We need the battery cartridge for our 2U, 3000 VA rack UPS, for new units and as the spare that customers fit every three to five years. They change it with the UPS running: open the battery door, unplug, pull the old one out from the front, and lift it away between two people. No tools on the cartridge, please. Keep it under 25 kg, and whatever they pull on must take 250 N. It lives in dry equipment rooms.

The UPS side is fixed. The bay is 205 mm wide, 81 high and 590 deep. Guide rails in its top corners hang down to 75 mm above the bay floor, 9 mm wide on the left and 14 on the right. The door shuts 40 mm in front of the bay mouth and keeps the cartridge in. The socket, at the left, takes an Anderson SBS75X, and the UPS also wants plus and minus on its auxiliary contacts, for precharge and sensing. The charger is set for sealed lead-acid: 120 V, 5 Ah, floating at 136 V. At full load the UPS gives 2.7 kW for a few minutes at 90% efficiency, and it cuts off at 105 V. A 12 mm test finger must not reach anything live, a short in the leads must clear itself, and the leads must stand a 100 N tug. Any gas has to get out. In its carton it should survive a 450 mm drop.

We'll make about 30,000 a year, as a middle-priced product. We're a sheet-metal shop and we don't weld. Packs are put together by hand, by people who aren't electricians, so keep the plug dead as long as you can. Battery makers hold each size only to a millimetre either way. If a pack fails final test, we want to change the bad battery and keep the case.

# The design

## What the UPS asks for

- **Current:** 2700 W / 0.9 / 105 V = 28.6 A, so I design for 29 A. In 6 mm² wire that is 4.8 A/mm².
- **Voltage:** ten 12 V blocks in series give 120 V. Fuses and insulation must suit the 136 V float.
- **Pull:** 250 N is more than the weight of the finished pack.
- **Tolerance:** five blocks in a row can be 5 mm longer or shorter than nominal.

## Ten blocks in a flat bay

I choose a 12 V, 5 Ah high-rate block of 90 x 70 x 101 mm, 1.84 kg. Its 6.3 mm tabs make it 107 long. With 90 or 101 upright it is too tall for the bay, so the 70 stands upright. Two rows of five remain, and the question is which way they face.

| Layout | Size needed | Result |
| --- | --- | --- |
| Both rows with the 101 along the bay | 600 mm long, with the same packing and wiring room | too long for 590 |
| Both rows with the 101 across | 2 x 101 + 7.3 for terminals + 2.4 of steel = 211.7 mm wide | too wide for 205 |
| One row each way | 203 mm wide, 584 long | taken |

The left row, with its tabs forward, runs almost the full length. The right row is only 450 long. It starts 30 mm behind the front face, which leaves a wiring room of 25.8 mm, and it ends early. The rear is therefore stepped by 79 mm, so that the same pads fit behind both rows.

## A case that slides under the rails

The tray is one folded sheet of 1.21 mm galvanised steel, which needs no paint in a dry room. Ledges at 74 mm pass under the rails and leave 71.6 mm above the floor for a block of at most 71. Upstands inside the ledges carry the lid.

| Joint | Taken | Alternative |
| --- | --- | --- |
| Lid | seven fingers slide 7 mm under hooks; one M3 screw | screws along both edges: seven more to drive by hand |
| Rear wall | seven M3 screws in tapped collars | rivets: drilled out for each bad block |
| Front wall | seven countersunk blind rivets | welding: not available |

Outside heads on the tray's floor and sides are flush, because those faces slide in the bay.

## Holding blocks that vary by a millimetre

**Along.** Behind each row are two 12 mm foam pads, squeezed from 24 to 15.8 mm. At 70 kPa, 56 x 40 mm gives 157 N against a row's weight of 90 N. The gap can run from 10.8 to 20.8 mm. A single pad, squeezed by the same third to 7.9 mm, would be loose with the shortest blocks, when its gap grows to 12.9. The right row presses on a ribbed bulkhead, the left row through two spacers on the back of the finger recess. Solid 8 mm spacers keep the left row's terminal gaps open, where receptacles need 6.9.

**Across.** The channel between the rows is 9.2 mm, and 7.3 with the largest blocks. Foam side pads press the rows apart. A rigid frame 7.1 mm high round each pad stops the rows before they reach the 6.9 mm receptacles.

**Up.** Soft strips under the lid, 10 mm squeezed to 6.6, press each row down with about 33 N.

## A grip in 40 mm of door space

A strap stands 14 mm off the face. With a recess 4.8 mm deep behind it, fingers get 16.5 mm. I treat the strap as a beam pinned at its rivets, 90.5 mm apart, with the pull spread over 50 mm: 125 x (45.25 - 12.5) = 4.1 N·m. The section of 21 x 2.28 mm has 18.2 mm³, so it sees 225 MPa against 355 for S355. In the case's 1.21 mm sheet it would see 800 MPa.

## Getting four leads out

The leads leave the wiring room, turn left at once and run to the socket. A gland grips one round cable, but here are two leads of 5.5 mm and two of 3.2. I use an open-sided nylon elbow that hooks into a keyed hole in a cable plate. A jaw driven in from behind wedges the leads against two ribs; they fill 94% of the space (63.6 of 67.4 mm²). A pull seats the jaw's shoulders on the plate. The plate has three hooks and one screw, so a finished harness goes in from the front.

A 40 A, 150 V DC fuse sits at the plus end. Each thin lead has its own 3 A fuse near its tap.

## Pieces and how they are made

| Piece | Material | Process and what it asks |
| --- | --- | --- |
| Tray | galvanised DX51D | progressive die; sides folded last on the brake, with a gooseneck punch to clear the ledges |
| Lid, front wall, rear wall, cable plate | the same | progressive dies; inside radius of one thickness, recess under four thicknesses deep |
| Handle | S355, zinc-plated | progressive die, tumbled for the hand |
| Elbow, jaw | PA6 V0 | moulded in two halves; drafted, open shapes |
| Bulkhead, side spacers | PC-ABS V0 | moulded in two halves; drafted ribs |
| Spacers; pads | chloroprene; foam | steel-rule die, self-adhesive stock |
| Wire guards | PC V0 film | the same |

Blocks, plug and contacts, fuses and their clip, terminals, rivets, screws, threaded inserts, labels and sleeve are bought.

## Assembly with a dead plug

1. Fit inserts, label and handle to the front wall; rivet it into the tray.
2. Hook in the harness. Connect the plus lead to the fuse and set in the bulkhead.
3. Drop in the right row, push it under its ledge and link it.
4. Link the left row on the bench, slide it in from the rear and connect it to the fuse.
5. Clamp the rear wall against its pads and screw it on.
6. Join the two rows last, above the tray. Until then there is no circuit to the plug, and each row is only 60 V nominal.
7. Slide on the lid with its warning label, drive its screw and test the insulation.

## Check against the brief

- **Bay:** met. The case is 203 x 79 mm, and 585.2 long with the lid's lip. Pushed hard to one side, the lid still clears a rail by 0.5 mm.
- **Door:** elbow 21.2 mm and handle 14 mm out, met. How the plug's leads and pull loop tuck in is to be tested.
- **Mass:** met, 22.3 kg, of which blocks 18.4.
- **250 N pull:** met in the strap; the thin wall round its rivets is to be tested, and so are the pull loop and its tie to the plug.
- **Swap without tools:** met. The leads lie across the strap and must be moved aside. Nothing stops the cartridge at the end of its slide, so a label of 150 x 10 mm on the lid's front lip warns of the weight and tells two people to hold the case from below before it is half out.
- **Voltage, capacity and plug:** met; the thin leads bring plus and minus to the auxiliary contacts. Full-load run time and heating of the tabs are to be tested.
- **Three to five years:** not shown; the block maker must state the float life at 136 V and the bay's temperature.
- **Test finger:** met by size. Vents are 7.4 mm; the plug's power contacts lie 9 mm behind slots 2.8 high, its auxiliary sockets 3 mm behind the face, in holes that narrow from 4 to 1.8 mm.
- **Short in the leads:** fused; clearing is to be tested.
- **100 N on the leads:** to be tested, with the thinnest leads too.
- **Gas:** met at float, through twelve vents and the open seams. The vents alone open 5.2 cm²; for 60 cells of 5 Ah, EN 62485-2 asks 28 x 0.05 x 60 x 0.005 = 0.42 cm² each for inlet and outlet.
- **450 mm drop:** to be tested on each side. The side frames protect the terminals by only 0.2 mm.
- **Blocks 1 mm over or under:** they fit along the bay. Across it, the largest leave only 0.2 mm beside the side frames when the left row slides in; the tray's folding tolerance must be set against that, and the slide tested. With five short ones the end pads are squeezed only 13%, and may hold a row with less than its weight. With the smallest blocks the channel grows to 11.3 mm, and the 10 mm side pads are loose in it. Before release the end pads need firmer foam and the side pads more than 11.3 mm of thickness, both chosen for their set over five years.
- **Changing a block:** met, without drilling. The lid's screw and the seven at the rear come out and the rows are unlinked; the left row must slide out before a right-hand block can be lifted.
- **No welding, dead plug:** met.
- **30,000 a year:** the tooling suits it. Cost: not costed.

design.py (build123d, millimetres) builds the pieces and their assembly, and ends with product, the parts list, where each made piece names the folder of its shop programs. Part 1 of 2:

FILE: design.py
"""UPS replacement battery cartridge, 120 V 5 Ah: ten lead-acid blocks in a folded steel tray."""
from math import radians, tan

from build123d import *


# Case: x = 0 is its middle, y = 0 its front face
T = 1.21  # 18 gauge; a bend has an inside radius of one thickness
MID, BEND = T / 2, 2 * T
SIDE, HEIGHT, LONG, SHORT, STEP_X = 101.5, 79, 584, 505, 0
LEDGE_Z, RIM_Z, SHOULDER_Z, UNDER_LID = 74, 77.6, 71, HEIGHT - T  # a block of 71 passes under the ledges
SIDE_START, TUCK = 1.3, 0.25  # the tray begins behind the front wall's face, and takes its flanges inside
RIGHT_END, TAIL_EDGE = SHORT - T - BEND, STEP_X - T - BEND
FLANGE, REAR_FLANGE, STIFFENER, FLOOR_LIP_H = 14, 12, 9, 15
FLOOR_LIPS = ((25, 75), (525, 575))  # along x behind the short row, along y at the step

# Lid, and the hooks that it slides under
LID_X, LIP_Z, LIP_CHAMFER, SKIRT_Z = (-92, 87), 65, 2.5, LEDGE_Z + 0.5
PLAY = 0.6  # between the skirts and what they cover
UPSTAND_X = (LID_X[0] + T + PLAY + MID, LID_X[1] - T - PLAY - MID)
NOTCH, NOTCH_FIRST, NOTCH_PITCH = 19, 21, 216
NOTCH_Y = [NOTCH_FIRST + k * NOTCH_PITCH for k in range(3)]
HOOKS_Y = (NOTCH_Y + [LONG - 31], NOTCH_Y)  # left, right
FINGER_Z, FINGER_W, FINGER_L = 73.5, 7.2, 5.5
HOOK_L, HOOK_RAMP, HOOK_PLAY, RELIEF, LID_SLIDE = 7.2, (2, 1), 0.5, 1.3, 7
LID_SCREW, LID_SINK, LID_HOLE = (-52, 8.2), 5.8, 4
WARNING = (150, 10)  # label on the front lip, whose flat is 11.6 high

# Front wall; places are (x, z)
VENT_D, VENT_PITCH, VENT_FIRST, VENT_STAGGER, VENT_ROWS = 7.4, 9.7, (68.7, 11.2), 6.3, 6
CORNER_HOLE, CORNER_HOLE_D = (91.3, 7.2), 3.2
RECESS_AT, RECESS, RECESS_R, RECESS_DEPTH = (-49, 35.5), (66, 44), 5, 4.8
RECESS_HOLE, RECESS_HOLE_D = (-31, 16.5), 2.4
LABEL_AT, LABEL = (-51.3, 46), (35, 13)
WINDOW = (26, 24, 6)  # for the harness

# Handle: high-strength strip, bent to an inside radius of 1.5 thicknesses; 16.5 of room for the fingers behind it
HANDLE_T, HANDLE_AT, HANDLE_L, HANDLE_OUT = 2.28, (-49.3, 32.5), 100.5, 14
STRAP_L, STRAP_W, LEG_ANGLE = 71, 21, 65
FOOT, FOOT_CHAMFER, HANDLE_PITCH = (11, 24), 2, (90.5, 15.2)

# Cable plate
PLATE_X, PLATE_Z, PLATE_R, EAR = (13.5, 62), (15.2, 58), 3, (-2, 45.1)
PLATE_SCREW, TOP_NOTCH = (5, 50.3), (30.3, 39.3, 55.2)
TABS = [(PLATE_X[0], PLATE_Z[0], -1), (52.3, PLATE_Z[0], -1), (31.8, TOP_NOTCH[2], 1)]  # left edge, root, down or up
TAB_W, SLOT, TAB_PLAY = 3.4, (7.2, 3.2), 0.35
TAB_HOOK, PLATE_SLIDE = (2.6, 3), 3

# Elbow: y = 0 is the plate's face
ELBOW_AT = (37.5, 32.5)
ELBOW_RINGS = [(7.7, 0), (12.75, -0.2), (12.6, -1.4), (10.8, -2.6), (10.5, -6), (9, -6.4)]  # radius, y
HOOD_R, HOOD_WALL, HOOD_Y, MOUTH_X = 9, 2.3, -11, -5.5
LUG, LUG_Z = (4, 7), 13.2

# Its shank hooks into a keyed hole, and a jaw wedges the leads against two ribs in it
BUSH_X, BUSH_W, BUSH_R, BUSH_L, BUSH_PLAY, BUSH_LIP = (-9.5, 7.7), 15.4, (0.8, 6), 6.5, 0.1, 1.8
CHANNEL_R, GRIP_R, GRIP_Y, GRIP_W = 5.9, 5.4, (4.2, -1.8), 1.2
JAW_BACK, JAW_CREST, JAW_NOSE, JAW_TAIL, JAW_SHOULDER = 2, -2, -6, 10, 1.5  # the leads fill the room between crest and ribs, however they lie
JAW_RAMP, JAW_WALL = 2.5, 3.3
KEEPER, KEEPER_GAP, KEEPER_BARB = (1.1, 4), 1.3, 0.8

# Screws, and blind rivets of 3.2: ISO 15979 domed, ISO 15980 countersunk
LID_THREAD, PLATE_THREAD, SCREW_L = 3, 4, 6
WALL_THREAD, WALL_HOLE, WALL_SCREW_L, COLLAR_H = 3, 3.6, 4, 1.2  # the rear wall's screws end with their tapped collars
PITCH = {LID_THREAD: 0.5, PLATE_THREAD: 0.7}
INSERT_D, INSERT_L = {LID_THREAD: 4.2, PLATE_THREAD: 7.1}, 4  # self-clinching standoffs carry the threads
RIVET_D, RIVET_HOLE, RIVET_SINK, RIVET_CONE = 3.2, 3.4, 6, 120
RIVET_IN, RIVET_Z = 7, (7.2, 64)
FLOOR_RIVET_X = (-60, -8, 78)
REAR_SCREW_Z, LIP_SCREW_Z, LIP_SCREW_IN = (10, 64), 8.6, 10

# Blocks, each size within 1: a long row on the left with its tabs forward, a short one on the right with its tabs inward
BLOCK_W, BLOCK_L, BLOCK_H, PER_ROW = 90, 101, 70, 5
BLADE_W, BLADE_T, BLADE_L = 6.35, 0.8, 8  # IEC 61210 flat quick-connect
POLE_X, BLADE_Y, BLADE_Z = 36, -5.6, 14
RECEPTACLE, RECEPTACLE_L, RECEPTACLE_OFF, BARREL_L, BARREL_OFF = (9.4, 4.4, 1), 14, 0.9, 8, 1.9  # its curls and barrel lie toward the block

# Their packing, all of it flame-retardant
PAD, PAD_Z, SPACER_T = (56, 40), 37, 8  # solid spacers keep the terminal gaps open, and the blocks off all screws and flanges
PAD_T = 12  # firm closed-cell foam, 70 kPa at a third: two pads press each row of 90 N forward with 157 N, and take up 5 either way
SIDE_PAD, SIDE_PAD_T, SIDE_PAD_Y, SIDE_PAD_Z = (52, 26), 10, 533, 32  # the same foam, in a channel of 9.2; the largest blocks leave 7.3, and receptacles need 6.9
SIDE_SPACER, SIDE_SPACER_H, SIDE_SPACER_WALL = (56, 30), 7.1, 2.5  # a rigid frame, pushed tight over each side pad, stops the rows short of the receptacles
LID_PAD, LID_PAD_T = (15, 440), 10  # soft foam, 5 kPa
GUARD, GUARD_T, GUARD_Y = (66, 470), 0.25, (250, 258)
LEFT_X = -SIDE + T + GUARD_T + 0.05 + BLOCK_W / 2
LEFT_Y = [RECESS_DEPTH + T + 2 * SPACER_T + k * (BLOCK_L + SPACER_T) for k in range(PER_ROW)]
PADS_SQUEEZED = LONG - T - (LEFT_Y[-1] + BLOCK_L + SPACER_T)
RIGHT_X = SIDE - T - 0.1 - BLOCK_L
RIGHT_Y = [SHORT - T - PADS_SQUEEZED - SPACER_T - (k + 0.5) * BLOCK_W for k in range(PER_ROW)][::-1]
CHANNEL_X = (LEFT_X + BLOCK_W / 2 + RIGHT_X) / 2

# Bulkhead: its ribs stand on the front wall and take the thrust of the short row
BULKHEAD_X, BULKHEAD_H, BULKHEAD_T, BULKHEAD_Y = (1, 99), 67, 3, RIGHT_Y[0] - BLOCK_W / 2
RIBS, RIB_T = [(4, 38), (24, 18), (44, 18), (62, 18), (93, 38)], 2.4  # x, height

# Fuses, and the joint in the link between the rows
FUSE_D, FUSE_L, FUSE_STAND = 14, 32, 9
FUSE_AT = (38, BULKHEAD_Y - BULKHEAD_T - FUSE_STAND, 58)
AUX_FUSE_D, AUX_FUSE_L, AUX_FUSE_AT = 6, 22, [(62, 23, 36), (9, 12, 44)]
JOINT_AT = (CHANNEL_X, 520, 52.5)

# Plug, an Anderson SBS75X, which mates with its twin: x = 0 is its rear face, y its thickness; heights are from its middle
PLUG_POSE = Location((-77.2, -22.5, 24.7), (10.5, 6, 11.5))
PLUG_L, PLUG_T, PLUG_R = 63, 15, 3.8
PLUG_RIB, PLUG_GRIP, PLUG_WAIST = 25, 24.3, 22.7
RIB_X, GRIP_X = (-32, -30), (-24, -4)
NOSE_X, SHROUD_T, MATE_PLAY = -33, 1.6, 0.2
FIELD_L, FIELD_W, FIELD_DEPTH = 29, 21, 1.8
PANEL_X, PANEL_DEPTH, MARK_AT = -35.5, 0.3, (-17, 16.4)
HEX_X, HEX_AF, CROSS_D = (-26.5, -5.6), 7.4, 3.6
POWER_Z, TUNNEL = 15.4, (10.6, 11)
AUX_Z, AUX_Y, AUX_MOUTH = 6.8, 2.9, 4

# Inside the plug
CRIMP_X, CRIMP_D, CRIMP_BORE, SEAT_X = (-29, -16), 6.4, 3.6, -8  # the barrels lie deep in their seats, out of a finger's reach
CONTACT_Y, CONTACT_W, SLOT_Y, SLOT_W = (0.2, 1.8), 5.6, (-1.4, 4.5), 6.6
DOME_X, DOME_H, CATCH_X, CATCH_H = (-54, -47), 1.3, -50, 0.9  # the domes ride over their twins and seat behind them: some 60 N to part
SPRING_T, SPRING_ROOT, SPRING_KNEE, SPRING_PRELOAD = 0.76, -22, -30, 0.3
AUX_D, AUX_PIN, AUX_TIP, AUX_TAIL, AUX_WEB_X, AUX_PLAY = 2.4, 1.6, -60, -34, (-44, -41.5), 0.2

# Leads and cords
LINK_D, LEAD_D, THIN_D, CORD_D, TIE_D = 4.3, 5.5, 3.2, 5, 2
LINK_Z, LEAD_BEND = (64, 56), 7  # a link leaves its gap above the one that arrives
GRIPPED = [(0.4, 3), (2.7, -1.4), (-0.8, -0.9), (-0.6, -3.9)]  # plus, minus and the thin leads, as they settle before the jaw
SLEEVE_AT, SLEEVE_L = (-72, -46, 5), 13

UP, DOWN, LEFT, RIGHT, FORE, AFT = (0, 0, 1), (0, 0, -1), (-1, 0, 0), (1, 0, 0), (0, -1, 0), (0, 1, 0)
FRONT = Plane.XZ
STANDING = (Align.CENTER, Align.CENTER, Align.MIN)


def across(y):
    """Sketched in (x, z), extruded toward the front."""
    return Plane.XZ.offset(-y)


def bent(plane, length, *centre_line, t=T, inside=1):
    """Sheet folded along a centre line, as long as given from its plane."""
    here, *corners, end = map(Vector, centre_line)
    with BuildPart() as sheet:
        with BuildSketch(plane):
            with BuildLine():
                for corner, ahead in zip(corners, [*corners[1:], end]):
                    before, after = (corner - here).normalized(), (ahead - corner).normalized()
                    setback = (inside + 0.5) * t * tan(radians(before.get_angle(after)) / 2)
                    leg = Line(here, corner - before * setback)
                    here = TangentArc(leg @ 1, corner + after * setback, tangent=before) @ 1
                Line(here, end)
            trace(line_width=t)
        extrude(amount=length, dir=plane.z_dir)
    return sheet.part


def slab(xs, ys, zs):
    return Solid.make_box(*(abs(b - a) for a, b in (xs, ys, zs)), Plane((min(xs), min(ys), min(zs))))


def face_at(point, outward):
    return Plane(point, z_dir=outward).location


# Where the heads lie: rivets and countersunk screws in the tray, pan-head screws on the rear wall
RIVET_SEATS = [face_at((s * SIDE, RIVET_IN, z), (s, 0, 0)) for s in (1, -1) for z in RIVET_Z]
FLOOR_SEATS = [face_at((x, RIVET_IN, 0), DOWN) for x in FLOOR_RIVET_X]
SIDE_SEATS = [face_at((-SIDE, LONG - RIVET_IN, z), LEFT) for z in REAR_SCREW_Z]
REAR_SEATS = [*[face_at((SIDE - RIVET_IN - T, SHORT, z), AFT) for z in REAR_SCREW_Z], face_at((sum(FLOOR_LIPS[0]) / 2, SHORT, LIP_SCREW_Z), AFT),
              *[face_at((STEP_X, y, LIP_SCREW_Z), RIGHT) for y in (FLOOR_LIPS[1][0] + LIP_SCREW_IN, FLOOR_LIPS[1][1] - LIP_SCREW_IN)]]
IN_SECOND_SHEET = Pos(0, 0, -3 * MID)
INSERT_SEATS = {PLATE_THREAD: face_at((PLATE_SCREW[0], 0, PLATE_SCREW[1]), AFT), LID_THREAD: face_at((*LID_SCREW, UNDER_LID), DOWN)}
HANDLE_HOLES = [(HANDLE_AT[0] + a * HANDLE_PITCH[0] / 2, HANDLE_AT[1] + b * HANDLE_PITCH[1] / 2) for a in (-1, 1) for b in (-1, 1)]


def tapped_collar():
    """Drawn out of the second sheet under a screw's seat."""
    return turned(*[(r, -2 * T - h) for r, h in ((0, 0), ((WALL_THREAD + T) / 2, 0), ((WALL_THREAD + T) / 2, COLLAR_H), (0, COLLAR_H))])


def make_tray():
    with BuildPart() as tray:
        # Floor, sides, ledges and upstands; the right rear corner is stepped
        add(bent(across(LONG), LONG - SIDE_START, (UPSTAND_X[0], RIM_Z), (UPSTAND_X[0], LEDGE_Z - MID), (MID - SIDE, LEDGE_Z - MID), (MID - SIDE, MID),
                 (SIDE - MID, MID), (SIDE - MID, LEDGE_Z - MID), (UPSTAND_X[1], LEDGE_Z - MID), (UPSTAND_X[1], RIM_Z)))
        add(slab((TAIL_EDGE, SIDE), (RIGHT_END, LONG), (0, HEIGHT)), mode=Mode.SUBTRACT)
        # Slots for the lid's fingers, each under a hook with a ramp
        for x, outside, places in zip(UPSTAND_X, (LID_X[0] - HOOK_PLAY, LID_X[1] + HOOK_PLAY), HOOKS_Y):
            for y in places:
                end, under = y + NOTCH + HOOK_PLAY, FINGER_Z + MID + HOOK_PLAY
                entry, tip = y + NOTCH - RELIEF - FINGER_W - LID_SLIDE - HOOK_PLAY, end - HOOK_L
                add(slab((2 * x - outside, outside), (entry, end), (SHOULDER_Z, HEIGHT)), mode=Mode.SUBTRACT)
                with BuildSketch(Plane.YZ.offset(x)):
                    Polygon((end, RIM_Z), (tip, RIM_Z), (tip, under + HOOK_RAMP[1]), (tip + HOOK_RAMP[0], under),
                            (end - RELIEF, under), (end - RELIEF, LEDGE_Z + T), (end, LEDGE_Z + T), align=None)
                extrude(amount=MID, both=True)
        # Flange and lips for the rear wall
        add(bent(Plane.XY.offset(BEND + T), SHOULDER_Z - BEND - 2 * T, (SIDE - MID, RIGHT_END - 5), (SIDE - MID, SHORT - 3 * MID), (SIDE - FLANGE - T, SHORT - 3 * MID)))
        (x0, x1), (y0, y1) = FLOOR_LIPS
        add(bent(Plane.YZ.offset(x0), x1 - x0, (RIGHT_END - 5, MID), (SHORT - 3 * MID, MID), (SHORT - 3 * MID, FLOOR_LIP_H)))
        add(bent(across(y1), y1 - y0, (TAIL_EDGE - 5, MID), (STEP_X - 3 * MID, MID), (STEP_X - 3 * MID, FLOOR_LIP_H)))
        with Locations(RIVET_SEATS + FLOOR_SEATS):
            CounterSinkHole(RIVET_HOLE / 2, RIVET_SINK / 2, 3 * T, RIVET_CONE)
        with Locations(SIDE_SEATS):
            CounterSinkHole(LID_HOLE / 2, LID_SINK / 2, 3 * T, 90)
        with Locations(REAR_SEATS):
            add(tapped_collar())
            Hole(WALL_THREAD / 2, 4 * T)
    return tray.part


def make_front_wall():
    flange, bottom = SIDE - T - TUCK - MID, T + BEND
    reach = flange - 3 * MID
    with BuildPart() as wall:
        # Four flanges; the lower corners are relieved rather than drawn
        add(bent(Plane.YZ.offset(-reach), 2 * reach, (FLANGE, 3 * MID), (MID, 3 * MID), (MID, SHOULDER_Z)))
        add(bent(Plane.XY.offset(bottom), SHOULDER_Z - bottom, (-flange, FLANGE), (-flange, MID), (flange, MID), (flange, FLANGE)))
        add(slab((UPSTAND_X[0] - MID, UPSTAND_X[1] + MID), (0, T), (SHOULDER_Z, UNDER_LID - BEND)))
        add(bent(Plane.YZ.offset(UPSTAND_X[0] + 4), UPSTAND_X[1] - UPSTAND_X[0] - 8, (MID, SHOULDER_Z), (MID, UNDER_LID - MID), (FLANGE, UNDER_LID - MID)))
        # Finger recess: its back, then its hollow; the embossing tool leaves its edges unblended
        for y, mode in ((T, Mode.ADD), (0, Mode.SUBTRACT)):
            for rise in (0, RECESS_DEPTH):
                with BuildSketch(across(y + rise)), Locations(RECESS_AT):
                    grow = RECESS_DEPTH - rise
                    RectangleRounded(RECESS[0] + 2 * grow, RECESS[1] + 2 * grow, RECESS_R + grow)
            loft(mode=mode)
        # Seats for the two threaded inserts
        for thread, seat in INSERT_SEATS.items():
            with Locations(seat):
                Hole(INSERT_D[thread] / 2, T)
        # Vents, holes, the harness window and the cable plate's slots
        with BuildSketch(across(RECESS_DEPTH + T)):
            with Locations([(VENT_FIRST[0] + k * VENT_PITCH + row % 2 * VENT_STAGGER, VENT_FIRST[1] + row * VENT_PITCH) for row in range(VENT_ROWS) for k in range(2)]):
                Circle(VENT_D / 2)
            with Locations(CORNER_HOLE):
                Circle(CORNER_HOLE_D / 2)
            with Locations(RECESS_HOLE):
                Circle(RECESS_HOLE_D / 2)
            with Locations(HANDLE_HOLES):
                Circle(RIVET_HOLE / 2)
            with Locations((ELBOW_AT[0] - PLATE_SLIDE / 2, ELBOW_AT[1])):
                RectangleRounded(*WINDOW)
            with Locations([(x + TAB_W + TAB_PLAY - SLOT[0] / 2, z + way * (SLOT[1] / 2 - TAB_PLAY)) for x, z, way in TABS]):
                RectangleRounded(*SLOT, 0.6)
        extrude(amount=RECESS_DEPTH + T, mode=Mode.SUBTRACT)
        with Locations(RIVET_SEATS + FLOOR_SEATS):
            Hole(RIVET_HOLE / 2, 3 * T)
    return wall.part


def make_rear_wall():
    bottom, top = T + BEND, RIM_Z - BEND
    with BuildPart() as wall:
        add(bent(Plane.XY.offset(bottom), top - bottom, (3 * MID - SIDE, LONG - REAR_FLANGE), (3 * MID - SIDE, LONG - MID), (STEP_X - MID, LONG - MID),
                 (STEP_X - MID, SHORT - MID), (SIDE - MID, SHORT - MID)))
        add(slab((-SIDE, UPSTAND_X[0] + 2), (SHORT, LONG), (SHOULDER_Z, HEIGHT)), mode=Mode.SUBTRACT)
        add(slab((UPSTAND_X[1], SIDE), (RIGHT_END, SHORT), (LEDGE_Z, HEIGHT)), mode=Mode.SUBTRACT)
        # Flanges stiffen the panels against the rows
        tail, shoulder = (UPSTAND_X[0] + 4, STEP_X - 8), (STEP_X + 8, UPSTAND_X[1] - 4)
        for (x0, x1), y, z in ((tail, LONG, 3 * MID), (tail, LONG, RIM_Z - MID), (shoulder, SHORT, RIM_Z - MID)):
            add(bent(Plane.YZ.offset(x0), x1 - x0, (y - MID, HEIGHT / 2), (y - MID, z), (y - STIFFENER, z)))
        with Locations(SIDE_SEATS):
            add(tapped_collar())
            Hole(WALL_THREAD / 2, 4 * T)
        with Locations(REAR_SEATS):
            Hole(WALL_HOLE / 2, T)
    return wall.part


def make_bulkhead():
    face = BULKHEAD_Y - BULKHEAD_T
    with BuildPart() as bulkhead:
        with BuildSketch(across(BULKHEAD_Y)), Locations((sum(BULKHEAD_X) / 2, T + BULKHEAD_H / 2)):
            RectangleRounded(BULKHEAD_X[1] - BULKHEAD_X[0], BULKHEAD_H, 1.5)
        extrude(amount=BULKHEAD_T)
        # Ribs, and a foot that keeps them from leaning and is stuck on the front wall's flange
        with BuildSketch(across(face)):
            for x, high in RIBS:
                with Locations((x, 2 * T)):
                    Rectangle(RIB_T, high, align=(Align.CENTER, Align.MIN))
            with Locations((RIBS[0][0], 2 * T)):
                Rectangle(RIBS[-2][0] - RIBS[0][0], RIB_T, align=Align.MIN)
        extrude(amount=face - T, taper=0.5)
        # Room for that flange's bend
        with BuildSketch(Plane.YZ), Locations((T, 2 * T)):
            RegularPolygon(1.6, 4)
        extrude(amount=SIDE, mode=Mode.SUBTRACT)
    return bulkhead.part


def make_lid():
    (left, right), top, step = LID_X, HEIGHT - MID, STEP_X + PLAY + MID
    with BuildPart() as lid:
        add(bent(across(LONG), LONG - T, (left + MID, SKIRT_Z), (left + MID, top), (right - MID, top), (right - MID, SKIRT_Z)))
        add(slab((step - 3 * MID, right), (SHORT, LONG), (0, HEIGHT)), mode=Mode.SUBTRACT)
        add(bent(across(LONG), LONG - SHORT - LID_SLIDE - 2, (step - 5, top), (step, top), (step, LIP_Z)))
        add(bent(Plane.YZ.offset(left + BEND), right - left - 2 * BEND, (5, top), (-MID, top), (-MID, LIP_Z)))
        chamfer(lid.edges().filter_by(Axis.Y).filter_by_position(Axis.Y, -T, 0).group_by(Axis.Z)[0], LIP_CHAMFER)
        # Each notch of the skirts gives a finger that turns in under a hook of the tray
        for x, way, places in zip(LID_X, (1, -1), HOOKS_Y):
            for y in places:
                add(slab((x, x + way * T), (y, y + NOTCH), (SKIRT_Z, HEIGHT - BEND)), mode=Mode.SUBTRACT)
                add(bent(across(y + NOTCH - RELIEF), FINGER_W, (x + way * MID, HEIGHT - BEND), (x + way * MID, FINGER_Z), (x + way * FINGER_L, FINGER_Z)))
        with Locations((*LID_SCREW, HEIGHT)):
            CounterSinkHole(LID_HOLE / 2, LID_SINK / 2, BEND, 90)
    return lid.part


def make_handle():
    """Its feet lie on y = 0."""
    t, heel, strap = HANDLE_T, STRAP_L / 2, HANDLE_T / 2 - HANDLE_OUT
    knee, between = heel - (HANDLE_OUT - t) / tan(radians(LEG_ANGLE)), HANDLE_L - FOOT[0]
    with BuildPart() as handle:
        add(bent(Plane.XY.offset(-FOOT[1]), 2 * FOOT[1], (-HANDLE_L, -t / 2), (-heel, -t / 2), (-knee, strap), (knee, strap), (heel, -t / 2), (HANDLE_L, -t / 2), t=t, inside=1.5))
        with BuildSketch(FRONT) as outline:
            with GridLocations(between, 0, 2, 1):
                Rectangle(*FOOT)
            chamfer(outline.vertices(), FOOT_CHAMFER)
            Rectangle(between, STRAP_W)
            with GridLocations(*HANDLE_PITCH, 2, 2):
                Circle(RIVET_HOLE / 2, mode=Mode.SUBTRACT)
        extrude(amount=2 * HANDLE_OUT, both=True, mode=Mode.INTERSECT)
    return handle.part

def make_cable_plate():
    (x0, x1), (z0, z1), (n0, n1, nz) = PLATE_X, PLATE_Z, TOP_NOTCH
    with BuildPart() as plate:
        with BuildSketch(FRONT) as face:
            Polygon((x0, z0), (x1, z0), (x1, z1), (n1, z1), (n1, nz), (n0, nz), (n0, z1), (EAR[0], z1), EAR, (x0, EAR[1]), align=None)
            chamfer([v for v in face.vertices() if (v.X, v.Y) == (EAR[0], z1) or v.X in (n0, n1) and v.Y == z1], 1.5)
            fillet([v for v in face.vertices() if v.X == x1 or (v.X, v.Y) == EAR or (v.X, v.Y) == (x0, EAR[1])], PLATE_R)
            with Locations(PLATE_SCREW):
                Circle((PLATE_THREAD + 0.5) / 2, mode=Mode.SUBTRACT)
            add(Pos(*ELBOW_AT) * bush_section(0), mode=Mode.SUBTRACT)
        extrude(amount=T)
        # Three hooks pass through the wall and catch behind it
        for x, z, way in TABS:
            level, tip = z + way * 3 * MID, T + TAB_PLAY + TAB_HOOK[1]
            add(bent(Plane.YZ.offset(x), TAB_W, (-MID, z - way * 2), (-MID, level), (tip, level)))
            add(slab((x, x + TAB_W + TAB_HOOK[0]), (T + TAB_PLAY, tip), (level - MID, level + MID)))
    return plate.part


def bush_section(play):
    """The plate's hole, which keeps the elbow from turning."""
    with BuildSketch() as hole:
        with Locations((sum(BUSH_X) / 2, 0)):
            Rectangle(BUSH_X[1] - BUSH_X[0] - 2 * play, BUSH_W - 2 * play)
        for side, radius in zip((0, -1), BUSH_R):
            fillet(hole.vertices().group_by(Axis.X)[side], radius)
    return hole.sketch


def knuckle(radius, *wall, reach, taper):
    """Round about y along a wall of (radius, y) and closed by a dome; its -x half is drawn out straight."""
    with BuildPart() as shape:
        with BuildSketch():
            with BuildLine():
                Polyline((0, HOOD_Y - radius), (0, wall[0][1]), *wall, (radius, HOOD_Y))
                RadiusArc((radius, HOOD_Y), (0, HOOD_Y - radius), radius)
            make_face()
        revolve(axis=Axis.Y)
        split(bisect_by=Plane.YZ)
        extrude(shape.faces().sort_by(Axis.X)[0], amount=reach, taper=taper)
    return shape.part


def elbow_channel():
    wide, (inner, outer) = HOOD_R - HOOD_WALL, GRIP_Y
    ribs = [(CHANNEL_R, inner + GRIP_W), (GRIP_R, inner + GRIP_W / 2), (GRIP_R, inner - GRIP_W / 2), (CHANNEL_R, inner - GRIP_W),
            (CHANNEL_R, outer + GRIP_W), (GRIP_R, outer + GRIP_W / 2), (GRIP_R, outer - GRIP_W / 2), (wide, outer - 2 * GRIP_W)]
    return knuckle(wide, (CHANNEL_R, JAW_TAIL), *ribs, reach=14, taper=-0.6)


def make_elbow():
    """Its flange lies on y = 0; its whole -x side is open, so that the leads are laid in."""
    with BuildPart() as elbow:
        with BuildSketch():
            Polygon((0, 0), *ELBOW_RINGS, (0, ELBOW_RINGS[-1][1]), align=None)
        revolve(axis=Axis.Y)
        add(knuckle(HOOD_R, (HOOD_R, -1), reach=-MOUTH_X, taper=1))
        with BuildSketch(across(-0.2)), Locations((0, LUG_Z)):
            Rectangle(LUG[0], LUG_Z - HOOD_R + 1, align=(Align.CENTER, Align.MAX))
        extrude(amount=LUG[1])
        # Shank, with a lip that hooks behind the plate
        with BuildPart():
            for y, shift in ((ELBOW_RINGS[1][1], 0), (T + BUSH_PLAY, BUSH_LIP)):
                with BuildSketch(across(BUSH_L)):
                    add(Pos(shift, 0) * bush_section(BUSH_PLAY))
                extrude(amount=BUSH_L - y)
            split(bisect_by=Plane.YZ.offset(BUSH_X[0] + JAW_BACK + BUSH_PLAY))
        add(elbow_channel(), mode=Mode.SUBTRACT)
    return elbow.part


def make_elbow_jaw():
    """In the elbow's frame. It is driven in from behind the plate, so that a pull on the leads seats it."""
    back, root, pocket = BUSH_X[0], JAW_TAIL - JAW_BACK, KEEPER[1] + 2 * KEEPER_GAP
    with BuildPart() as jaw:
        for end, shoulder in ((JAW_NOSE, 0), (JAW_TAIL, JAW_SHOULDER)):
            with BuildSketch(across(T)):
                with Locations((back - shoulder, 0)):
                    Rectangle(JAW_BACK + shoulder, BUSH_W - 2 * BUSH_R[0], align=(Align.MIN, Align.CENTER))
                    Rectangle(JAW_CREST - back + shoulder, 2 * (GRIP_R - BUSH_PLAY), align=(Align.MIN, Align.CENTER))
                with Locations((back, 0)):
                    Rectangle(2 * JAW_SHOULDER, pocket, align=(Align.MAX, Align.CENTER), mode=Mode.SUBTRACT)
            extrude(amount=abs(end - T), dir=(0, end - T, 0), taper=0.6)
        # Its nose passes between the cheeks of the elbow's flange
        with BuildSketch(across(BUSH_PLAY)):
            Rectangle(2 * BUSH_W, BUSH_W)
            Rectangle(2 * BUSH_W, 2 * (GRIP_R - 2 * BUSH_PLAY), mode=Mode.SUBTRACT)
        extrude(amount=BUSH_PLAY - JAW_NOSE, taper=-0.6, mode=Mode.SUBTRACT)
        # A ramp leads the leads up to the crest, which spans both ribs
        with BuildSketch():
            Polygon((JAW_CREST, GRIP_Y[1] - GRIP_W / 2), (JAW_CREST, JAW_NOSE), (JAW_CREST - JAW_RAMP, JAW_NOSE), align=None)
        extrude(amount=BUSH_W, both=True, mode=Mode.SUBTRACT)
        # A finger in its back snaps out in front of the plate
        with BuildSketch(across(JAW_NOSE)), Locations((back, 0)):
            Rectangle(2 * (JAW_CREST - JAW_WALL - back), pocket)
        extrude(amount=root - JAW_NOSE, dir=AFT, taper=0.6, mode=Mode.SUBTRACT)
        with BuildSketch():
            outside, inside = back + BUSH_PLAY, back + BUSH_PLAY + KEEPER[0]
            Polygon((outside, root), (back, -BUSH_PLAY), (back - KEEPER_BARB, -BUSH_PLAY), (back + 0.3, -2.5), (inside - 0.1, -2.5), (inside, root), align=None)
        extrude(amount=KEEPER[1] / 2, both=True)
    return jaw.part


def along_plug(x):
    """Sketched in (y, z) of the plug."""
    return Plane.YZ.offset(x)


def make_plug_housing():
    half = PLUG_T / 2
    with BuildPart() as plug:
        # Body with its finger grips and rib
        with BuildSketch(along_plug(0)):
            RectangleRounded(PLUG_T, 2 * PLUG_GRIP, PLUG_R)
        extrude(amount=NOSE_X)
        with BuildSketch(FRONT):
            with BuildLine():
                ThreePointArc((GRIP_X[0], PLUG_GRIP), (sum(GRIP_X) / 2, PLUG_WAIST), (GRIP_X[1], PLUG_GRIP))
                Polyline((GRIP_X[1], PLUG_GRIP), (GRIP_X[1], PLUG_RIB), (GRIP_X[0], PLUG_RIB), (GRIP_X[0], PLUG_GRIP))
            make_face()
            mirror(about=Plane.XZ)
        extrude(amount=half, both=True, mode=Mode.SUBTRACT)
        with BuildSketch(along_plug(RIB_X[0])):
            RectangleRounded(PLUG_T, 2 * PLUG_RIB, PLUG_R + 1)
        extrude(amount=RIB_X[1] - RIB_X[0])
        # Nose: a shroud on the near side, and on the far side a block that enters the twin's shroud
        for way, less in ((-1, 0), (1, SHROUD_T + MATE_PLAY)):
            with BuildSketch(along_plug(NOSE_X)):
                RectangleRounded(PLUG_T - 2 * less, 2 * (PLUG_GRIP - less), PLUG_R - less)
                if not less:
                    RectangleRounded(PLUG_T - 2 * SHROUD_T, 2 * (PLUG_GRIP - SHROUD_T), PLUG_R - SHROUD_T, mode=Mode.SUBTRACT)
                with Locations((way * (half + MATE_PLAY / 2), 0)):
                    Rectangle(PLUG_T, 2 * PLUG_RIB, mode=Mode.INTERSECT)
            extrude(amount=PLUG_L + NOSE_X, dir=LEFT)
        # Both faces: a sunk field, a shallow panel, and hexagon pockets round the cross holes
        for way in (1, -1):
            skin = Plane((0, way * half, 0), x_dir=(1, 0, 0), z_dir=(0, way, 0))
            with BuildSketch(skin):
                Rectangle(2 * FIELD_L, FIELD_W)
            extrude(amount=-FIELD_DEPTH, taper=45, mode=Mode.SUBTRACT)
            with BuildSketch(skin), Locations((PANEL_X, 0)):
                RectangleRounded(8, 13, 1)
            extrude(amount=-PANEL_DEPTH, mode=Mode.SUBTRACT)
            with BuildSketch(skin), Locations([(x, 0) for x in HEX_X]):
                RegularPolygon(HEX_AF / 2, 6, major_radius=False)
            extrude(amount=-4.2, taper=1, mode=Mode.SUBTRACT)
            with BuildSketch(skin), Locations((sum(HEX_X) / 2, 0)):
                RectangleRounded(10, 11.5, 1)
            extrude(amount=-FIELD_DEPTH - PANEL_DEPTH, taper=1, mode=Mode.SUBTRACT)
        with BuildSketch(FRONT), Locations([(x, 0) for x in HEX_X]):
            Circle(CROSS_D / 2)
        extrude(amount=half, both=True, mode=Mode.SUBTRACT)
        with BuildSketch(across(-half)):  # polarity marks
            with Locations(MARK_AT, (MARK_AT[0], -MARK_AT[1])):
                Rectangle(6, 1.2)
            with Locations(MARK_AT):
                Rectangle(1.2, 6)
        extrude(amount=-PANEL_DEPTH, mode=Mode.SUBTRACT)
        # Each pole: a mouth, a seat for the crimp, and a narrow slot whose end wall keeps fingers out
        for z in (POWER_Z, -POWER_Z):
            with BuildSketch(along_plug(0)), Locations((0, z)):
                RectangleRounded(*TUNNEL, 2)
            extrude(amount=SEAT_X, mode=Mode.SUBTRACT)
            with BuildSketch(along_plug(0)), Locations((0, z)):
                Circle(CRIMP_D / 2 + MATE_PLAY)
            extrude(amount=CRIMP_X[0], mode=Mode.SUBTRACT)
            for end, top in ((DOME_X[0] - 2, SLOT_Y[1]), (-PLUG_L, -SLOT_Y[0])):
                add(slab((end, SEAT_X), (SLOT_Y[0], top), (z - SLOT_W / 2, z + SLOT_W / 2)), mode=Mode.SUBTRACT)
        # Auxiliary cavities: two enclose the sockets to their tips behind a funnel, two for pins stay empty
        bore, clip, (web, shoulder) = (AUX_D + AUX_PLAY) / 2, AUX_D / 2 + 0.5, AUX_WEB_X
        cavity = turned((0, 0), (0, AUX_MOUTH / 2), (shoulder, clip), (shoulder, bore), (web, bore), (web, clip), (web - 4, clip), (web - 4, bore), (AUX_TIP - AUX_PLAY, bore),
                        (AUX_TIP - AUX_PLAY, AUX_PIN / 2 + 0.1), (1.5 - PLUG_L, AUX_PIN / 2 + 0.1), (-PLUG_L, AUX_MOUTH / 2), (-PLUG_L, 0), axis=Axis.X)
        with Locations([(0, a * AUX_Y, b * AUX_Z) for a in (1, -1) for b in (1, -1)]):
            add(cavity, mode=Mode.SUBTRACT)
    return plug.part


def make_power_contact():
    (face, back), (tip, heel) = CONTACT_Y, DOME_X
    with BuildPart() as contact:
        # Tongue with its dome, and a catch that drops over the spring's end
        with BuildSketch():
            with BuildLine():
                Polyline((heel, face), (CRIMP_X[0], face), (CRIMP_X[0], back), (CATCH_X, back), (CATCH_X, back + CATCH_H), (tip, back - 0.6), (tip, face))
                ThreePointArc((tip, face), (sum(DOME_X) / 2, face - DOME_H), (heel, face))
            make_face()
        extrude(amount=CONTACT_W / 2, both=True)
        # Closed crimp barrel for 6 mm2
        start, end = CRIMP_X
        add(turned((start, 0), (start, CRIMP_D / 2), (end, CRIMP_D / 2), (end, LINK_D / 2), (end - 3, LINK_D / 2), (end - 4, CRIMP_BORE / 2), (start + 2, CRIMP_BORE / 2), (start + 2, 0), axis=Axis.X))
    return contact.part


def make_contact_spring():
    root, tip = SLOT_Y[1] - SPRING_T / 2, CONTACT_Y[1] - SPRING_PRELOAD + SPRING_T / 2
    return bent(Plane.XY.offset(-CONTACT_W / 2), CONTACT_W, (SPRING_ROOT, root), (SPRING_KNEE, root), (CATCH_X + 0.2, tip), t=SPRING_T, inside=5)


def turned(*outline, axis=Axis.Z):
    """A body of revolution from (radius, height) or, about x, from (x, radius)."""
    with BuildPart() as body:
        with BuildSketch(FRONT):
            Polygon(*outline, align=None)
        revolve(axis=axis)
    return body.part


def make_auxiliary_contact():  # size 16 crimp socket for a pin of 1.6
    r, catch, collar = AUX_D / 2, AUX_WEB_X[0] - AUX_PLAY, AUX_WEB_X[1]
    pin, depth = AUX_PIN / 2, 12  # deep enough for the UPS's long precharge pin to make before the poles
    return turned((AUX_TIP, r - 0.1), (AUX_TIP, r), (catch - 3, r), (catch, r + 0.4), (catch, r), (collar, r), (collar, r + 0.3), (AUX_TAIL, r + 0.3), (AUX_TAIL, 0.9),
                  (collar + 1, 0.9), (collar + 1, 0), (AUX_TIP + depth, 0), (AUX_TIP + depth, pin), (AUX_TIP + 0.5, pin), axis=Axis.X)


def set_rivet(head, grip):
    r = RIVET_D / 2
    return turned(*head, (r, -grip), (r + 0.7, -grip), (r + 0.8, -grip - 1), (r, -grip - 2.5), (0, -grip - 2.5), (0, -1.5), (0.9, -1.5))


def make_domed_rivet():
    return set_rivet([(0.9, 1.2), (1.8, 1.1), (2.7, 0.8), (3.25, 0.3), (3.25, 0), (RIVET_D / 2, 0)], T + HANDLE_T)


def make_countersunk_rivet(grip):
    cone = (RIVET_SINK - RIVET_D) / 2 / tan(radians(RIVET_CONE / 2))
    return set_rivet([(0.9, 0), (RIVET_SINK / 2, 0), (RIVET_D / 2, -cone)], grip)


def screw(d, length, *head):
    top = head[0][1]
    with BuildPart() as body:
        add(turned(*head, (d / 2, 0.4 - length), (d / 2 - 0.4, -length), (0, -length)))
        for angle in (0, 90):
            with BuildSketch(FRONT.rotated((0, 0, angle))):
                Polygon((-0.52 * d, top), (-0.4, top - 0.55 * d), (0.4, top - 0.55 * d), (0.52 * d, top), align=None)
            extrude(amount=0.11 * d, both=True, mode=Mode.SUBTRACT)
    return body.part


def make_plate_screw():  # JIS B 1111 M4
    return screw(PLATE_THREAD, SCREW_L, (0, 2.6), (2, 2.6), (3.1, 2), (3.5, 1.2), (3.5, 0), (PLATE_THREAD / 2, 0))


def make_wall_screw():  # ISO 7045 M3
    return screw(WALL_THREAD, WALL_SCREW_L, (0, 2.4), (1.6, 2.4), (2.8, 1.1), (2.8, 0), (WALL_THREAD / 2, 0))


def make_lid_screw():  # M3, undercut countersunk head
    under = (LID_HOLE - LID_SINK) / 2
    return screw(LID_THREAD, SCREW_L, (0, 0), (LID_SINK / 2, 0), (LID_HOLE / 2, under), (LID_THREAD / 2, under))


def make_insert(thread):
    bore, outside = thread / 2, INSERT_D[thread] / 2
    return turned((bore, 0), (outside, 0), (outside, INSERT_L), (bore, INSERT_L))


def make_block():
    """On its side: the terminal face is y = 0, plus is at -x and the tabs point up."""
    with BuildPart() as block:
        Box(BLOCK_W, BLOCK_L, BLOCK_H, align=(Align.CENTER, Align.MIN, Align.MIN))
        fillet(block.edges(), 2)
        for x in (-POLE_X, POLE_X):
            add(slab((x - 4, x + 4), (BLADE_Y, 0), (BLADE_Z - 5, BLADE_Z - 5 + BLADE_T)))
            for wide, z0, z1 in ((8, BLADE_Z - 5, BLADE_Z), (BLADE_W, BLADE_Z, BLADE_Z + BLADE_L)):
                add(slab((x - wide / 2, x + wide / 2), (BLADE_Y - BLADE_T / 2, BLADE_Y + BLADE_T / 2), (z0, z1)))
    return block.part


def make_receptacle(beside=0):
    """beside: the width that its sleeve has for a second wire."""
    with BuildPart() as clip:
        with BuildSketch(), Locations((0, RECEPTACLE_OFF)):
            RectangleRounded(*RECEPTACLE)
        extrude(amount=RECEPTACLE_L)
        Box(BLADE_W, BLADE_T - 0.04, BLADE_L + 0.5, align=STANDING, mode=Mode.SUBTRACT)
        with BuildSketch(Plane.XY.offset(RECEPTACLE_L)), Locations((0, BARREL_OFF)):
            SlotOverall(LINK_D + beside + 2, LINK_D + 2)
            SlotOverall(LINK_D + beside, LINK_D, mode=Mode.SUBTRACT)
        extrude(amount=BARREL_L)
    return clip.part


def make_link_tab():
    """Its shroud goes over the receptacle that is pushed on it."""
    wide, thick, corner = RECEPTACLE
    with BuildPart() as tab:
        with BuildSketch(Plane.XY.offset(-6)), Locations((0, RECEPTACLE_OFF)):
            RectangleRounded(wide + 1.6, thick + 1.6, corner)
        extrude(amount=6 + BLADE_L + 2)
        with BuildSketch(), Locations((0, RECEPTACLE_OFF)):
            RectangleRounded(wide + 0.2, thick + 0.2, corner)
        extrude(amount=RECEPTACLE_L, mode=Mode.SUBTRACT)
        Box(BLADE_W, BLADE_T, BLADE_L, align=STANDING)
        with BuildSketch(Plane.XY.offset(-6)), Locations((0, RECEPTACLE_OFF)):
            Circle(LINK_D / 2 + 0.8)
            Circle(LINK_D / 2, mode=Mode.SUBTRACT)
        extrude(amount=-BARREL_L)
    return tab.part


def make_auxiliary_fuse():
    r, end = AUX_FUSE_D / 2, AUX_FUSE_L / 2
    return turned((-end, 0), (-end, THIN_D / 2), (1 - end, r), (end - 1, r), (end, THIN_D / 2), (end, 0), axis=Axis.X)


def make_fuse():
    with BuildPart() as fuse:
        Cylinder(FUSE_D / 2, FUSE_L, rotation=(0, 90, 0))
        Box(FUSE_L + 2 * BLADE_L, BLADE_W, BLADE_T)
    return fuse.part


def make_fuse_clip():
    with BuildPart() as clip:
        with BuildSketch(Plane.YZ):
            Circle(FUSE_D / 2 + 1.2)
            with Locations((0, 0.75 - FUSE_STAND)):
                Rectangle(20, 1.5)
            Circle(FUSE_D / 2, mode=Mode.SUBTRACT)
            with Locations((0, FUSE_D / 2)):
                Rectangle(FUSE_D - 1.4, FUSE_D, mode=Mode.SUBTRACT)
        extrude(amount=8, both=True)
    return clip.part


def die_cut(size, thick, corner=2):
    with BuildPart() as sheet:
        with BuildSketch():
            RectangleRounded(*size, corner)
        extrude(amount=thick)
    return sheet.part


def make_spacer():
    return die_cut(PAD, SPACER_T)


def make_end_pad():
    return die_cut(PAD, PAD_T)


def make_side_pad():
    return die_cut(SIDE_PAD, SIDE_PAD_T)


def make_side_spacer():
    with BuildPart() as frame:
        with BuildSketch():
            RectangleRounded(*SIDE_SPACER, 4.5)
            offset(amount=-SIDE_SPACER_WALL, mode=Mode.SUBTRACT)
        extrude(amount=SIDE_SPACER_H, taper=1)
    return frame.part


def make_lid_pad():
    return die_cut(LID_PAD, LID_PAD_T)


def make_wire_guard():
    return die_cut(GUARD, GUARD_T, 4)


def make_label():
    return die_cut(LABEL, 0.1, 1)


def make_warning_label():
    return die_cut(WARNING, 0.1, 1)


def make_loop_sleeve():
    """Shrunk tight, it crushes the hollow braid's two ends together."""
    return turned((2.5, 0), (3, 0), (3, SLEEVE_L), (2.5, SLEEVE_L))


# The string runs from minus along the short row to the rear, and back along the long row to plus and the fuse
BLOCKS = [Location((RIGHT_X, y, T), (0, 0, -90)) for y in RIGHT_Y] + [Location((LEFT_X, y, T)) for y in LEFT_Y[::-1]]
RECEPTACLES = [block * Pos(x, BLADE_Y, BLADE_Z) for block in BLOCKS for x in (POLE_X, -POLE_X)]
RECEPTACLES += [Plane(Vector(FUSE_AT) + (way * FUSE_L / 2, 0, 0), x_dir=(0, way, 0), z_dir=(way, 0, 0)).location for way in (-1, 1)]
JOINT = Plane(Vector(JOINT_AT) - (RECEPTACLE_OFF, 0, 0), x_dir=DOWN, z_dir=FORE).location


def in_receptacle(k, aside=0):
    """Where a wire ends in receptacle k, and where it has left it; the last is the joint's."""
    return [([*RECEPTACLES, JOINT][k] * Pos(aside, BARREL_OFF, z)).position for z in (RECEPTACLE_L, RECEPTACLE_L + BARREL_L + 3)]


def in_plug(*points):
    return [(PLUG_POSE * Pos(p)).position for p in points]


def in_elbow(out, z, gripped):
    """A lead's way from the elbow's mouth to the wiring room: out toward the outside of the bend, z off the middle, and its (x, z) before the jaw."""
    y0, z0, r = HOOD_Y - T + LEAD_BEND, ELBOW_AT[1] + z, LEAD_BEND + 1.1 * out + 0.4
    x1, z1 = ELBOW_AT[0] + gripped[0], ELBOW_AT[1] + gripped[1]
    bend = [Vector(x1 - r, y0, high) + Vector(0, -r).rotate(Axis.Z, angle) for angle, high in ((0, (z0 + z1) / 2), (45, z1), (90, z1))]
    return [(ELBOW_AT[0] - LEAD_BEND - 5, y0 - r, z0), *bend, *[(x1, y, z1) for y in (0, 5, 9)]]


def in_fuse(k, way):
    """Where a thin lead ends in auxiliary fuse k, and where it has left it."""
    return [Vector(AUX_FUSE_AT[k]) + (way * (AUX_FUSE_L / 2 + x), 0, 0) for x in (0, 2)]


def cable(d, finish, *points):
    points = [Vector(point) for point in points]
    ways = [(after - before).normalized() for before, after in zip([points[0], *points], [*points[1:], points[-1]])]
    return {"d": d, "finish": finish, "through": [["case", list(point), list(way)] for point, way in zip(points, ways)]}


def link(k):
    """From the plus tab of block k to the minus tab of the next."""
    start, end = in_receptacle(2 * k + 1), in_receptacle(2 * k + 2)[::-1]
    a, b = start[1], end[0]
    if k < PER_ROW:
        way = [(a + b) / 2 + (0, 0, 9)]
    else:
        (high, low), x = LINK_Z, CHANNEL_X + 1.5
        way = [(a.X, a.Y, high - 15), (a.X + 4, a.Y, high - 4), (a.X + 15, a.Y, high), (x - 16, a.Y + 0.5, high), (x - 4.5, a.Y - 2, high), (x, a.Y - 14, high),
               (x, b.Y + 16, low), (x - 4, b.Y + 2.5, low), (b.X + 3, b.Y, low - 7)]
    return cable(LINK_D, "black plastic", *start, *way, *end)

if __name__ == "__main__":
    block, receptacle, end_receptacle, guard = make_block(), make_receptacle(), make_receptacle(THIN_D), make_wire_guard()

    spacer, side_spacer, end_pad, side_pad, lid_pad = make_spacer(), make_side_spacer(), make_end_pad(), make_side_pad(), make_lid_pad()
    domed, case_rivet, floor_rivet = make_domed_rivet(), make_countersunk_rivet(2 * T + TUCK), make_countersunk_rivet(2 * T)
    flush_screw, wall_screw = make_lid_screw(), make_wall_screw()
    contact, spring, auxiliary, auxiliary_fuse = make_power_contact(), make_contact_spring(), make_auxiliary_contact(), make_auxiliary_fuse()
    right_middle = RIGHT_X + BLOCK_L / 2
    row_ends = ((right_middle, SHORT - T), (LEFT_X, LONG - T))
    in_channel = [Plane((x, y, SIDE_PAD_Z), x_dir=AFT, z_dir=LEFT).location for x, y in [(RIGHT_X, y) for y in RIGHT_Y] + [(STEP_X - T, SIDE_PAD_Y)]]
    in_plate = Pos(ELBOW_AT[0], -T, ELBOW_AT[1])

    def before(x, y):
        return Location((x, y, PAD_Z), (90, 0, 0))

    assembly = Compound(children=[
        Location() * make_tray(),  # Tray-1
        Location() * make_front_wall(),  # Front wall-1
        INSERT_SEATS[LID_THREAD] * make_insert(LID_THREAD),  # Lid insert-1
        INSERT_SEATS[PLATE_THREAD] * make_insert(PLATE_THREAD),  # Plate insert-1
        Location() * make_rear_wall(),  # Rear wall-1
        *[seat * wall_screw for seat in REAR_SEATS],  # Wall screw
        *[seat * flush_screw for seat in SIDE_SEATS],  # Side screw
        Location() * make_lid(),  # Lid-1
        Location((sum(LID_X) / 2, -T, (LIP_Z + HEIGHT - BEND) / 2), (90, 0, 0)) * make_warning_label(),  # Warning label-1
        Pos(*LID_SCREW, HEIGHT) * flush_screw,  # Lid screw-1
        Pos(HANDLE_AT[0], 0, HANDLE_AT[1]) * make_handle(),  # Handle-1
        *[face_at((x, -HANDLE_T, z), FORE) * domed for x, z in HANDLE_HOLES],  # Handle rivet
        *[seat * case_rivet for seat in RIVET_SEATS],  # Case rivet
        *[seat * floor_rivet for seat in FLOOR_SEATS],  # Floor rivet
        Location((LABEL_AT[0], RECESS_DEPTH, LABEL_AT[1]), (90, 0, 0)) * make_label(),  # Label-1
        Location() * make_bulkhead(),  # Bulkhead-1
        *[place * block for place in BLOCKS],  # Battery block
        *[place * receptacle for place in RECEPTACLES[1:-1] + [JOINT]],  # Receptacle
        *[RECEPTACLES[k] * end_receptacle for k in (0, -1)],  # End receptacle
        JOINT * make_link_tab(),  # Link tab-1
        *[before(x, y) * spacer for x, y in [(LEFT_X, y) for y in LEFT_Y[::-1] + [LEFT_Y[0] - SPACER_T]] + [(x, y - PADS_SQUEEZED) for x, y in row_ends]],  # Spacer
        *[before(x, y - k * PADS_SQUEEZED / 2) * end_pad for k in range(2) for x, y in row_ends],  # End pad
        *[place * side_pad for place in in_channel],  # Side pad
        *[place * side_spacer for place in in_channel],  # Side spacer
        *[Pos(x, y, UNDER_LID - LID_PAD_T) * lid_pad for x, y in ((right_middle, RIGHT_Y[2]), (LEFT_X, LEFT_Y[2] + BLOCK_L / 2))],  # Lid pad
        Location((T - SIDE, GUARD_Y[0], T + BLOCK_H / 2), (0, 90, 0)) * guard,  # Wire guard-1
        Pos(CHANNEL_X, GUARD_Y[1], UNDER_LID - GUARD_T) * guard,  # Wire guard-2
        Pos(FUSE_AT) * make_fuse(),  # Fuse-1
        Location(FUSE_AT, (90, 0, 0)) * make_fuse_clip(),  # Fuse clip-1
        *[Pos(at) * auxiliary_fuse for at in AUX_FUSE_AT],  # Auxiliary fuse
        Location() * make_cable_plate(),  # Cable plate-1
        face_at((PLATE_SCREW[0], -T, PLATE_SCREW[1]), FORE) * make_plate_screw(),  # Plate screw-1
        in_plate * make_elbow(),  # Elbow-1
        in_plate * make_elbow_jaw(),  # Elbow jaw-1
        PLUG_POSE * make_plug_housing(),  # Plug housing-1
        *[PLUG_POSE * Pos(0, 0, z) * contact for z in (POWER_Z, -POWER_Z)],  # Power contact
        *[PLUG_POSE * Pos(0, 0, z) * spring for z in (POWER_Z, -POWER_Z)],  # Contact spring
        *[PLUG_POSE * Pos(0, AUX_Y, z) * auxiliary for z in (AUX_Z, -AUX_Z)],  # Auxiliary contact
        Pos(SLEEVE_AT) * make_loop_sleeve(),  # Loop sleeve-1
    ])

    def copies(name, *numbers):
        return [f"{name}-{n}" for n in numbers]

    def put(names, way, travel):
        return {"put": names, "from": list(way), "travel": travel}

    on_tabs = ["End receptacle-1", *copies("Receptacle", *range(1, len(RECEPTACLES) - 1)), "End receptacle-2"]
    on_joint = f"Receptacle-{len(RECEPTACLES) - 1}"
    row = range(1, PER_ROW + 1)
    plug_rear = PLUG_POSE.x_axis.direction
    STEEL = {"material": "galvanised steel DX51D", "finish": "zinc steel"}
    NYLON = {"material": "PA6 V0", "finish": "#262626 plastic"}
    FOAM = {"material": "foam", "finish": "dark grey foam"}
    HOUSING = "Anderson SBS75X battery connector housing with its contact springs"
    FLUSH_RIVET = {"bought": "blind rivet ISO 15980 3.2x6, countersunk", "material": "cold-heading steel C10C", "finish": "zinc steel", "grams": 0.5, "set": True}
    FLUSH_SCREW = {"bought": "undercut countersunk screw M3x6, cross recess, locking patch", "material": "cold-heading steel C10C", "finish": "zinc steel", "grams": 0.4,
                   "threads": [{"male": True, "d": LID_THREAD, "pitch": PITCH[LID_THREAD], "from": [0, 0, -1], "to": [0, 0, -SCREW_L]}]}
    crimp, thick, thin = sum(CRIMP_X) / 2, (0.4, LEAD_D / 2), (-3.3, THIN_D / 2)
    plus = [*in_plug((crimp, 0, POWER_Z), (3, 0, POWER_Z)), (-47, -19.5, 43), (-28.5, -18, 44.5), (-10, -17, 44.3), (6, -15.5, 42.3), (18, -14, 38.5),
            *in_elbow(*thick, GRIPPED[0]), (43, 14, 35.5), (52, 14.5, 36), (76, 14.5, 38), (87, 15, 44), (88, 16, 53), *in_receptacle(21, -THIN_D / 2)[::-1]]
    minus = [*in_plug((crimp, 0, -POWER_Z), (SEAT_X, 0, -POWER_Z), (0, 0, 1 - POWER_Z)), (-49, -19, 21.5), (-30, -18, 27.4), (-11.5, -17, 32), (5, -15.5, 33.5), (18, -14, 31.5),
             *in_elbow(thick[0], -thick[1], GRIPPED[1]), (39, 15.5, 29.5), (34.5, 20.5, 29.5), (27, 22, 33), (11, 22, 44), (-1, 23, 47), (CHANNEL_X + 1, 32, 46), *in_receptacle(0, THIN_D / 2)[::-1]]
    precharge = [*in_plug((AUX_TAIL - 3, AUX_Y, AUX_Z), (0, AUX_Y, AUX_Z)), (-66, -18, 30), (-38.5, -16, 36.7), (-17.5, -16, 39), (3, -11, 38.5), (18, -9.3, 35.5),
                 *in_elbow(*thin, GRIPPED[2]), (35.5, 15.5, 35), (41, 21.5, 37), *in_fuse(0, -1)[::-1]]
    precharge_tap = [*in_fuse(0, 1), (86, 22.5, 40), (90, 21, 50), *in_receptacle(21, LINK_D / 2)[::-1]]
    sense = [*in_plug((AUX_TAIL - 3, AUX_Y, -AUX_Z), (0, AUX_Y, -AUX_Z)), (-67, -16.5, 20), (-39.5, -16, 31.7), (-19, -16, 35.7), (3, -11, 35), (18, -9.3, 32.2),
             *in_elbow(thin[0], -thin[1], GRIPPED[3]), (32, 13, 31), (27.5, 13, 39), *in_fuse(1, 1)[::-1]]
    sense_tap = [*in_fuse(1, -1), (-7, 18, 49), (CHANNEL_X, 28, 51.5), (CHANNEL_X + 1, 38, 49.5), *in_receptacle(0, -LINK_D / 2)[::-1]]
    fused = [*in_receptacle(19), (-91, 17, 50), (-88, 16, 59), (-78, 16, 62), (-30, 16, 61), *in_receptacle(20)[::-1]]
    x, y, z = JOINT_AT
    short_tail = [*in_receptacle(2 * PER_ROW - 1), (x, y - 38, z - 0.5), *in_receptacle(-1)[::-1]]
    start = in_receptacle(2 * PER_ROW)
    gap = start[0].Y
    long_tail = [*start, (x - 11, gap, z - 2), (x - 2, gap + 3, z + 5), (x, gap + 18, z + 13), (x, y + 14, z + 18), (x, y + 27, z + 9), (x, y + 17, z), (x, y + 6, z)]
    x, y, z = SLEEVE_AT
    loop = [(x, y, z + 6), (x, y, z), (-70, -50, 2.7), *[(*at, CORD_D / 2) for at in ((-60, -57.5), (-40, -61.5), (-7, -61), (31, -64.5), (88, -64), (104, -59.5), (107.5, -49),
                                                                         (103, -40), (90, -35), (38, -37), (-26, -43), (-51, -45.5))], (-67, -44, 2.7), (x, y, z), (x, y, z + 6)]
    knot = [(-69.5, -33, 28.5), (-67.5, -31, 27), (-69, -32.5, 24), (-72.5, -34.5, 25), (-72.5, -35, 28), (-69.5, -34.5, 29)]
    tie = [(x - 1, y, z + 6), (x - 1, y, z + SLEEVE_L), (-72.5, -43.5, 25), (-71.5, -36.5, 27.5),
           *in_plug((-1, -10, 0), (HEX_X[1], -5, 0), (HEX_X[1], 5, 0), (-2, 7.2, 0), (1.5, 4, 0), (3, -6, 0)), *knot,
           (-69.5, -37.5, 25.5), (-70.5, -42.5, 23), (x + 1, y, z + SLEEVE_L), (x + 1, y, z + 6)]

    product = {
        "name": "UPS replacement battery cartridge, 120 V 5 Ah",
        "yearly": 30000,
        "part_of": "2U rack UPS",
        "pieces": {
            "Tray": {"folder": "tray", **STEEL},
            "Front wall": {"folder": "front_wall", **STEEL},
            "Rear wall": {"folder": "rear_wall", **STEEL},
            "Lid": {"folder": "lid", **STEEL},
            "Handle": {"folder": "handle", "material": "structural steel S355", "finish": "zinc steel"},
            "Cable plate": {"folder": "cable_plate", **STEEL},
            "Elbow": {"folder": "elbow", **NYLON},
            "Elbow jaw": {"folder": "elbow_jaw", **NYLON},
            "Bulkhead": {"folder": "bulkhead", "material": "PC-ABS V0", "finish": "black plastic"},

            "Spacer": {"folder": "spacer", "material": "rubber CR", "finish": "black rubber"},
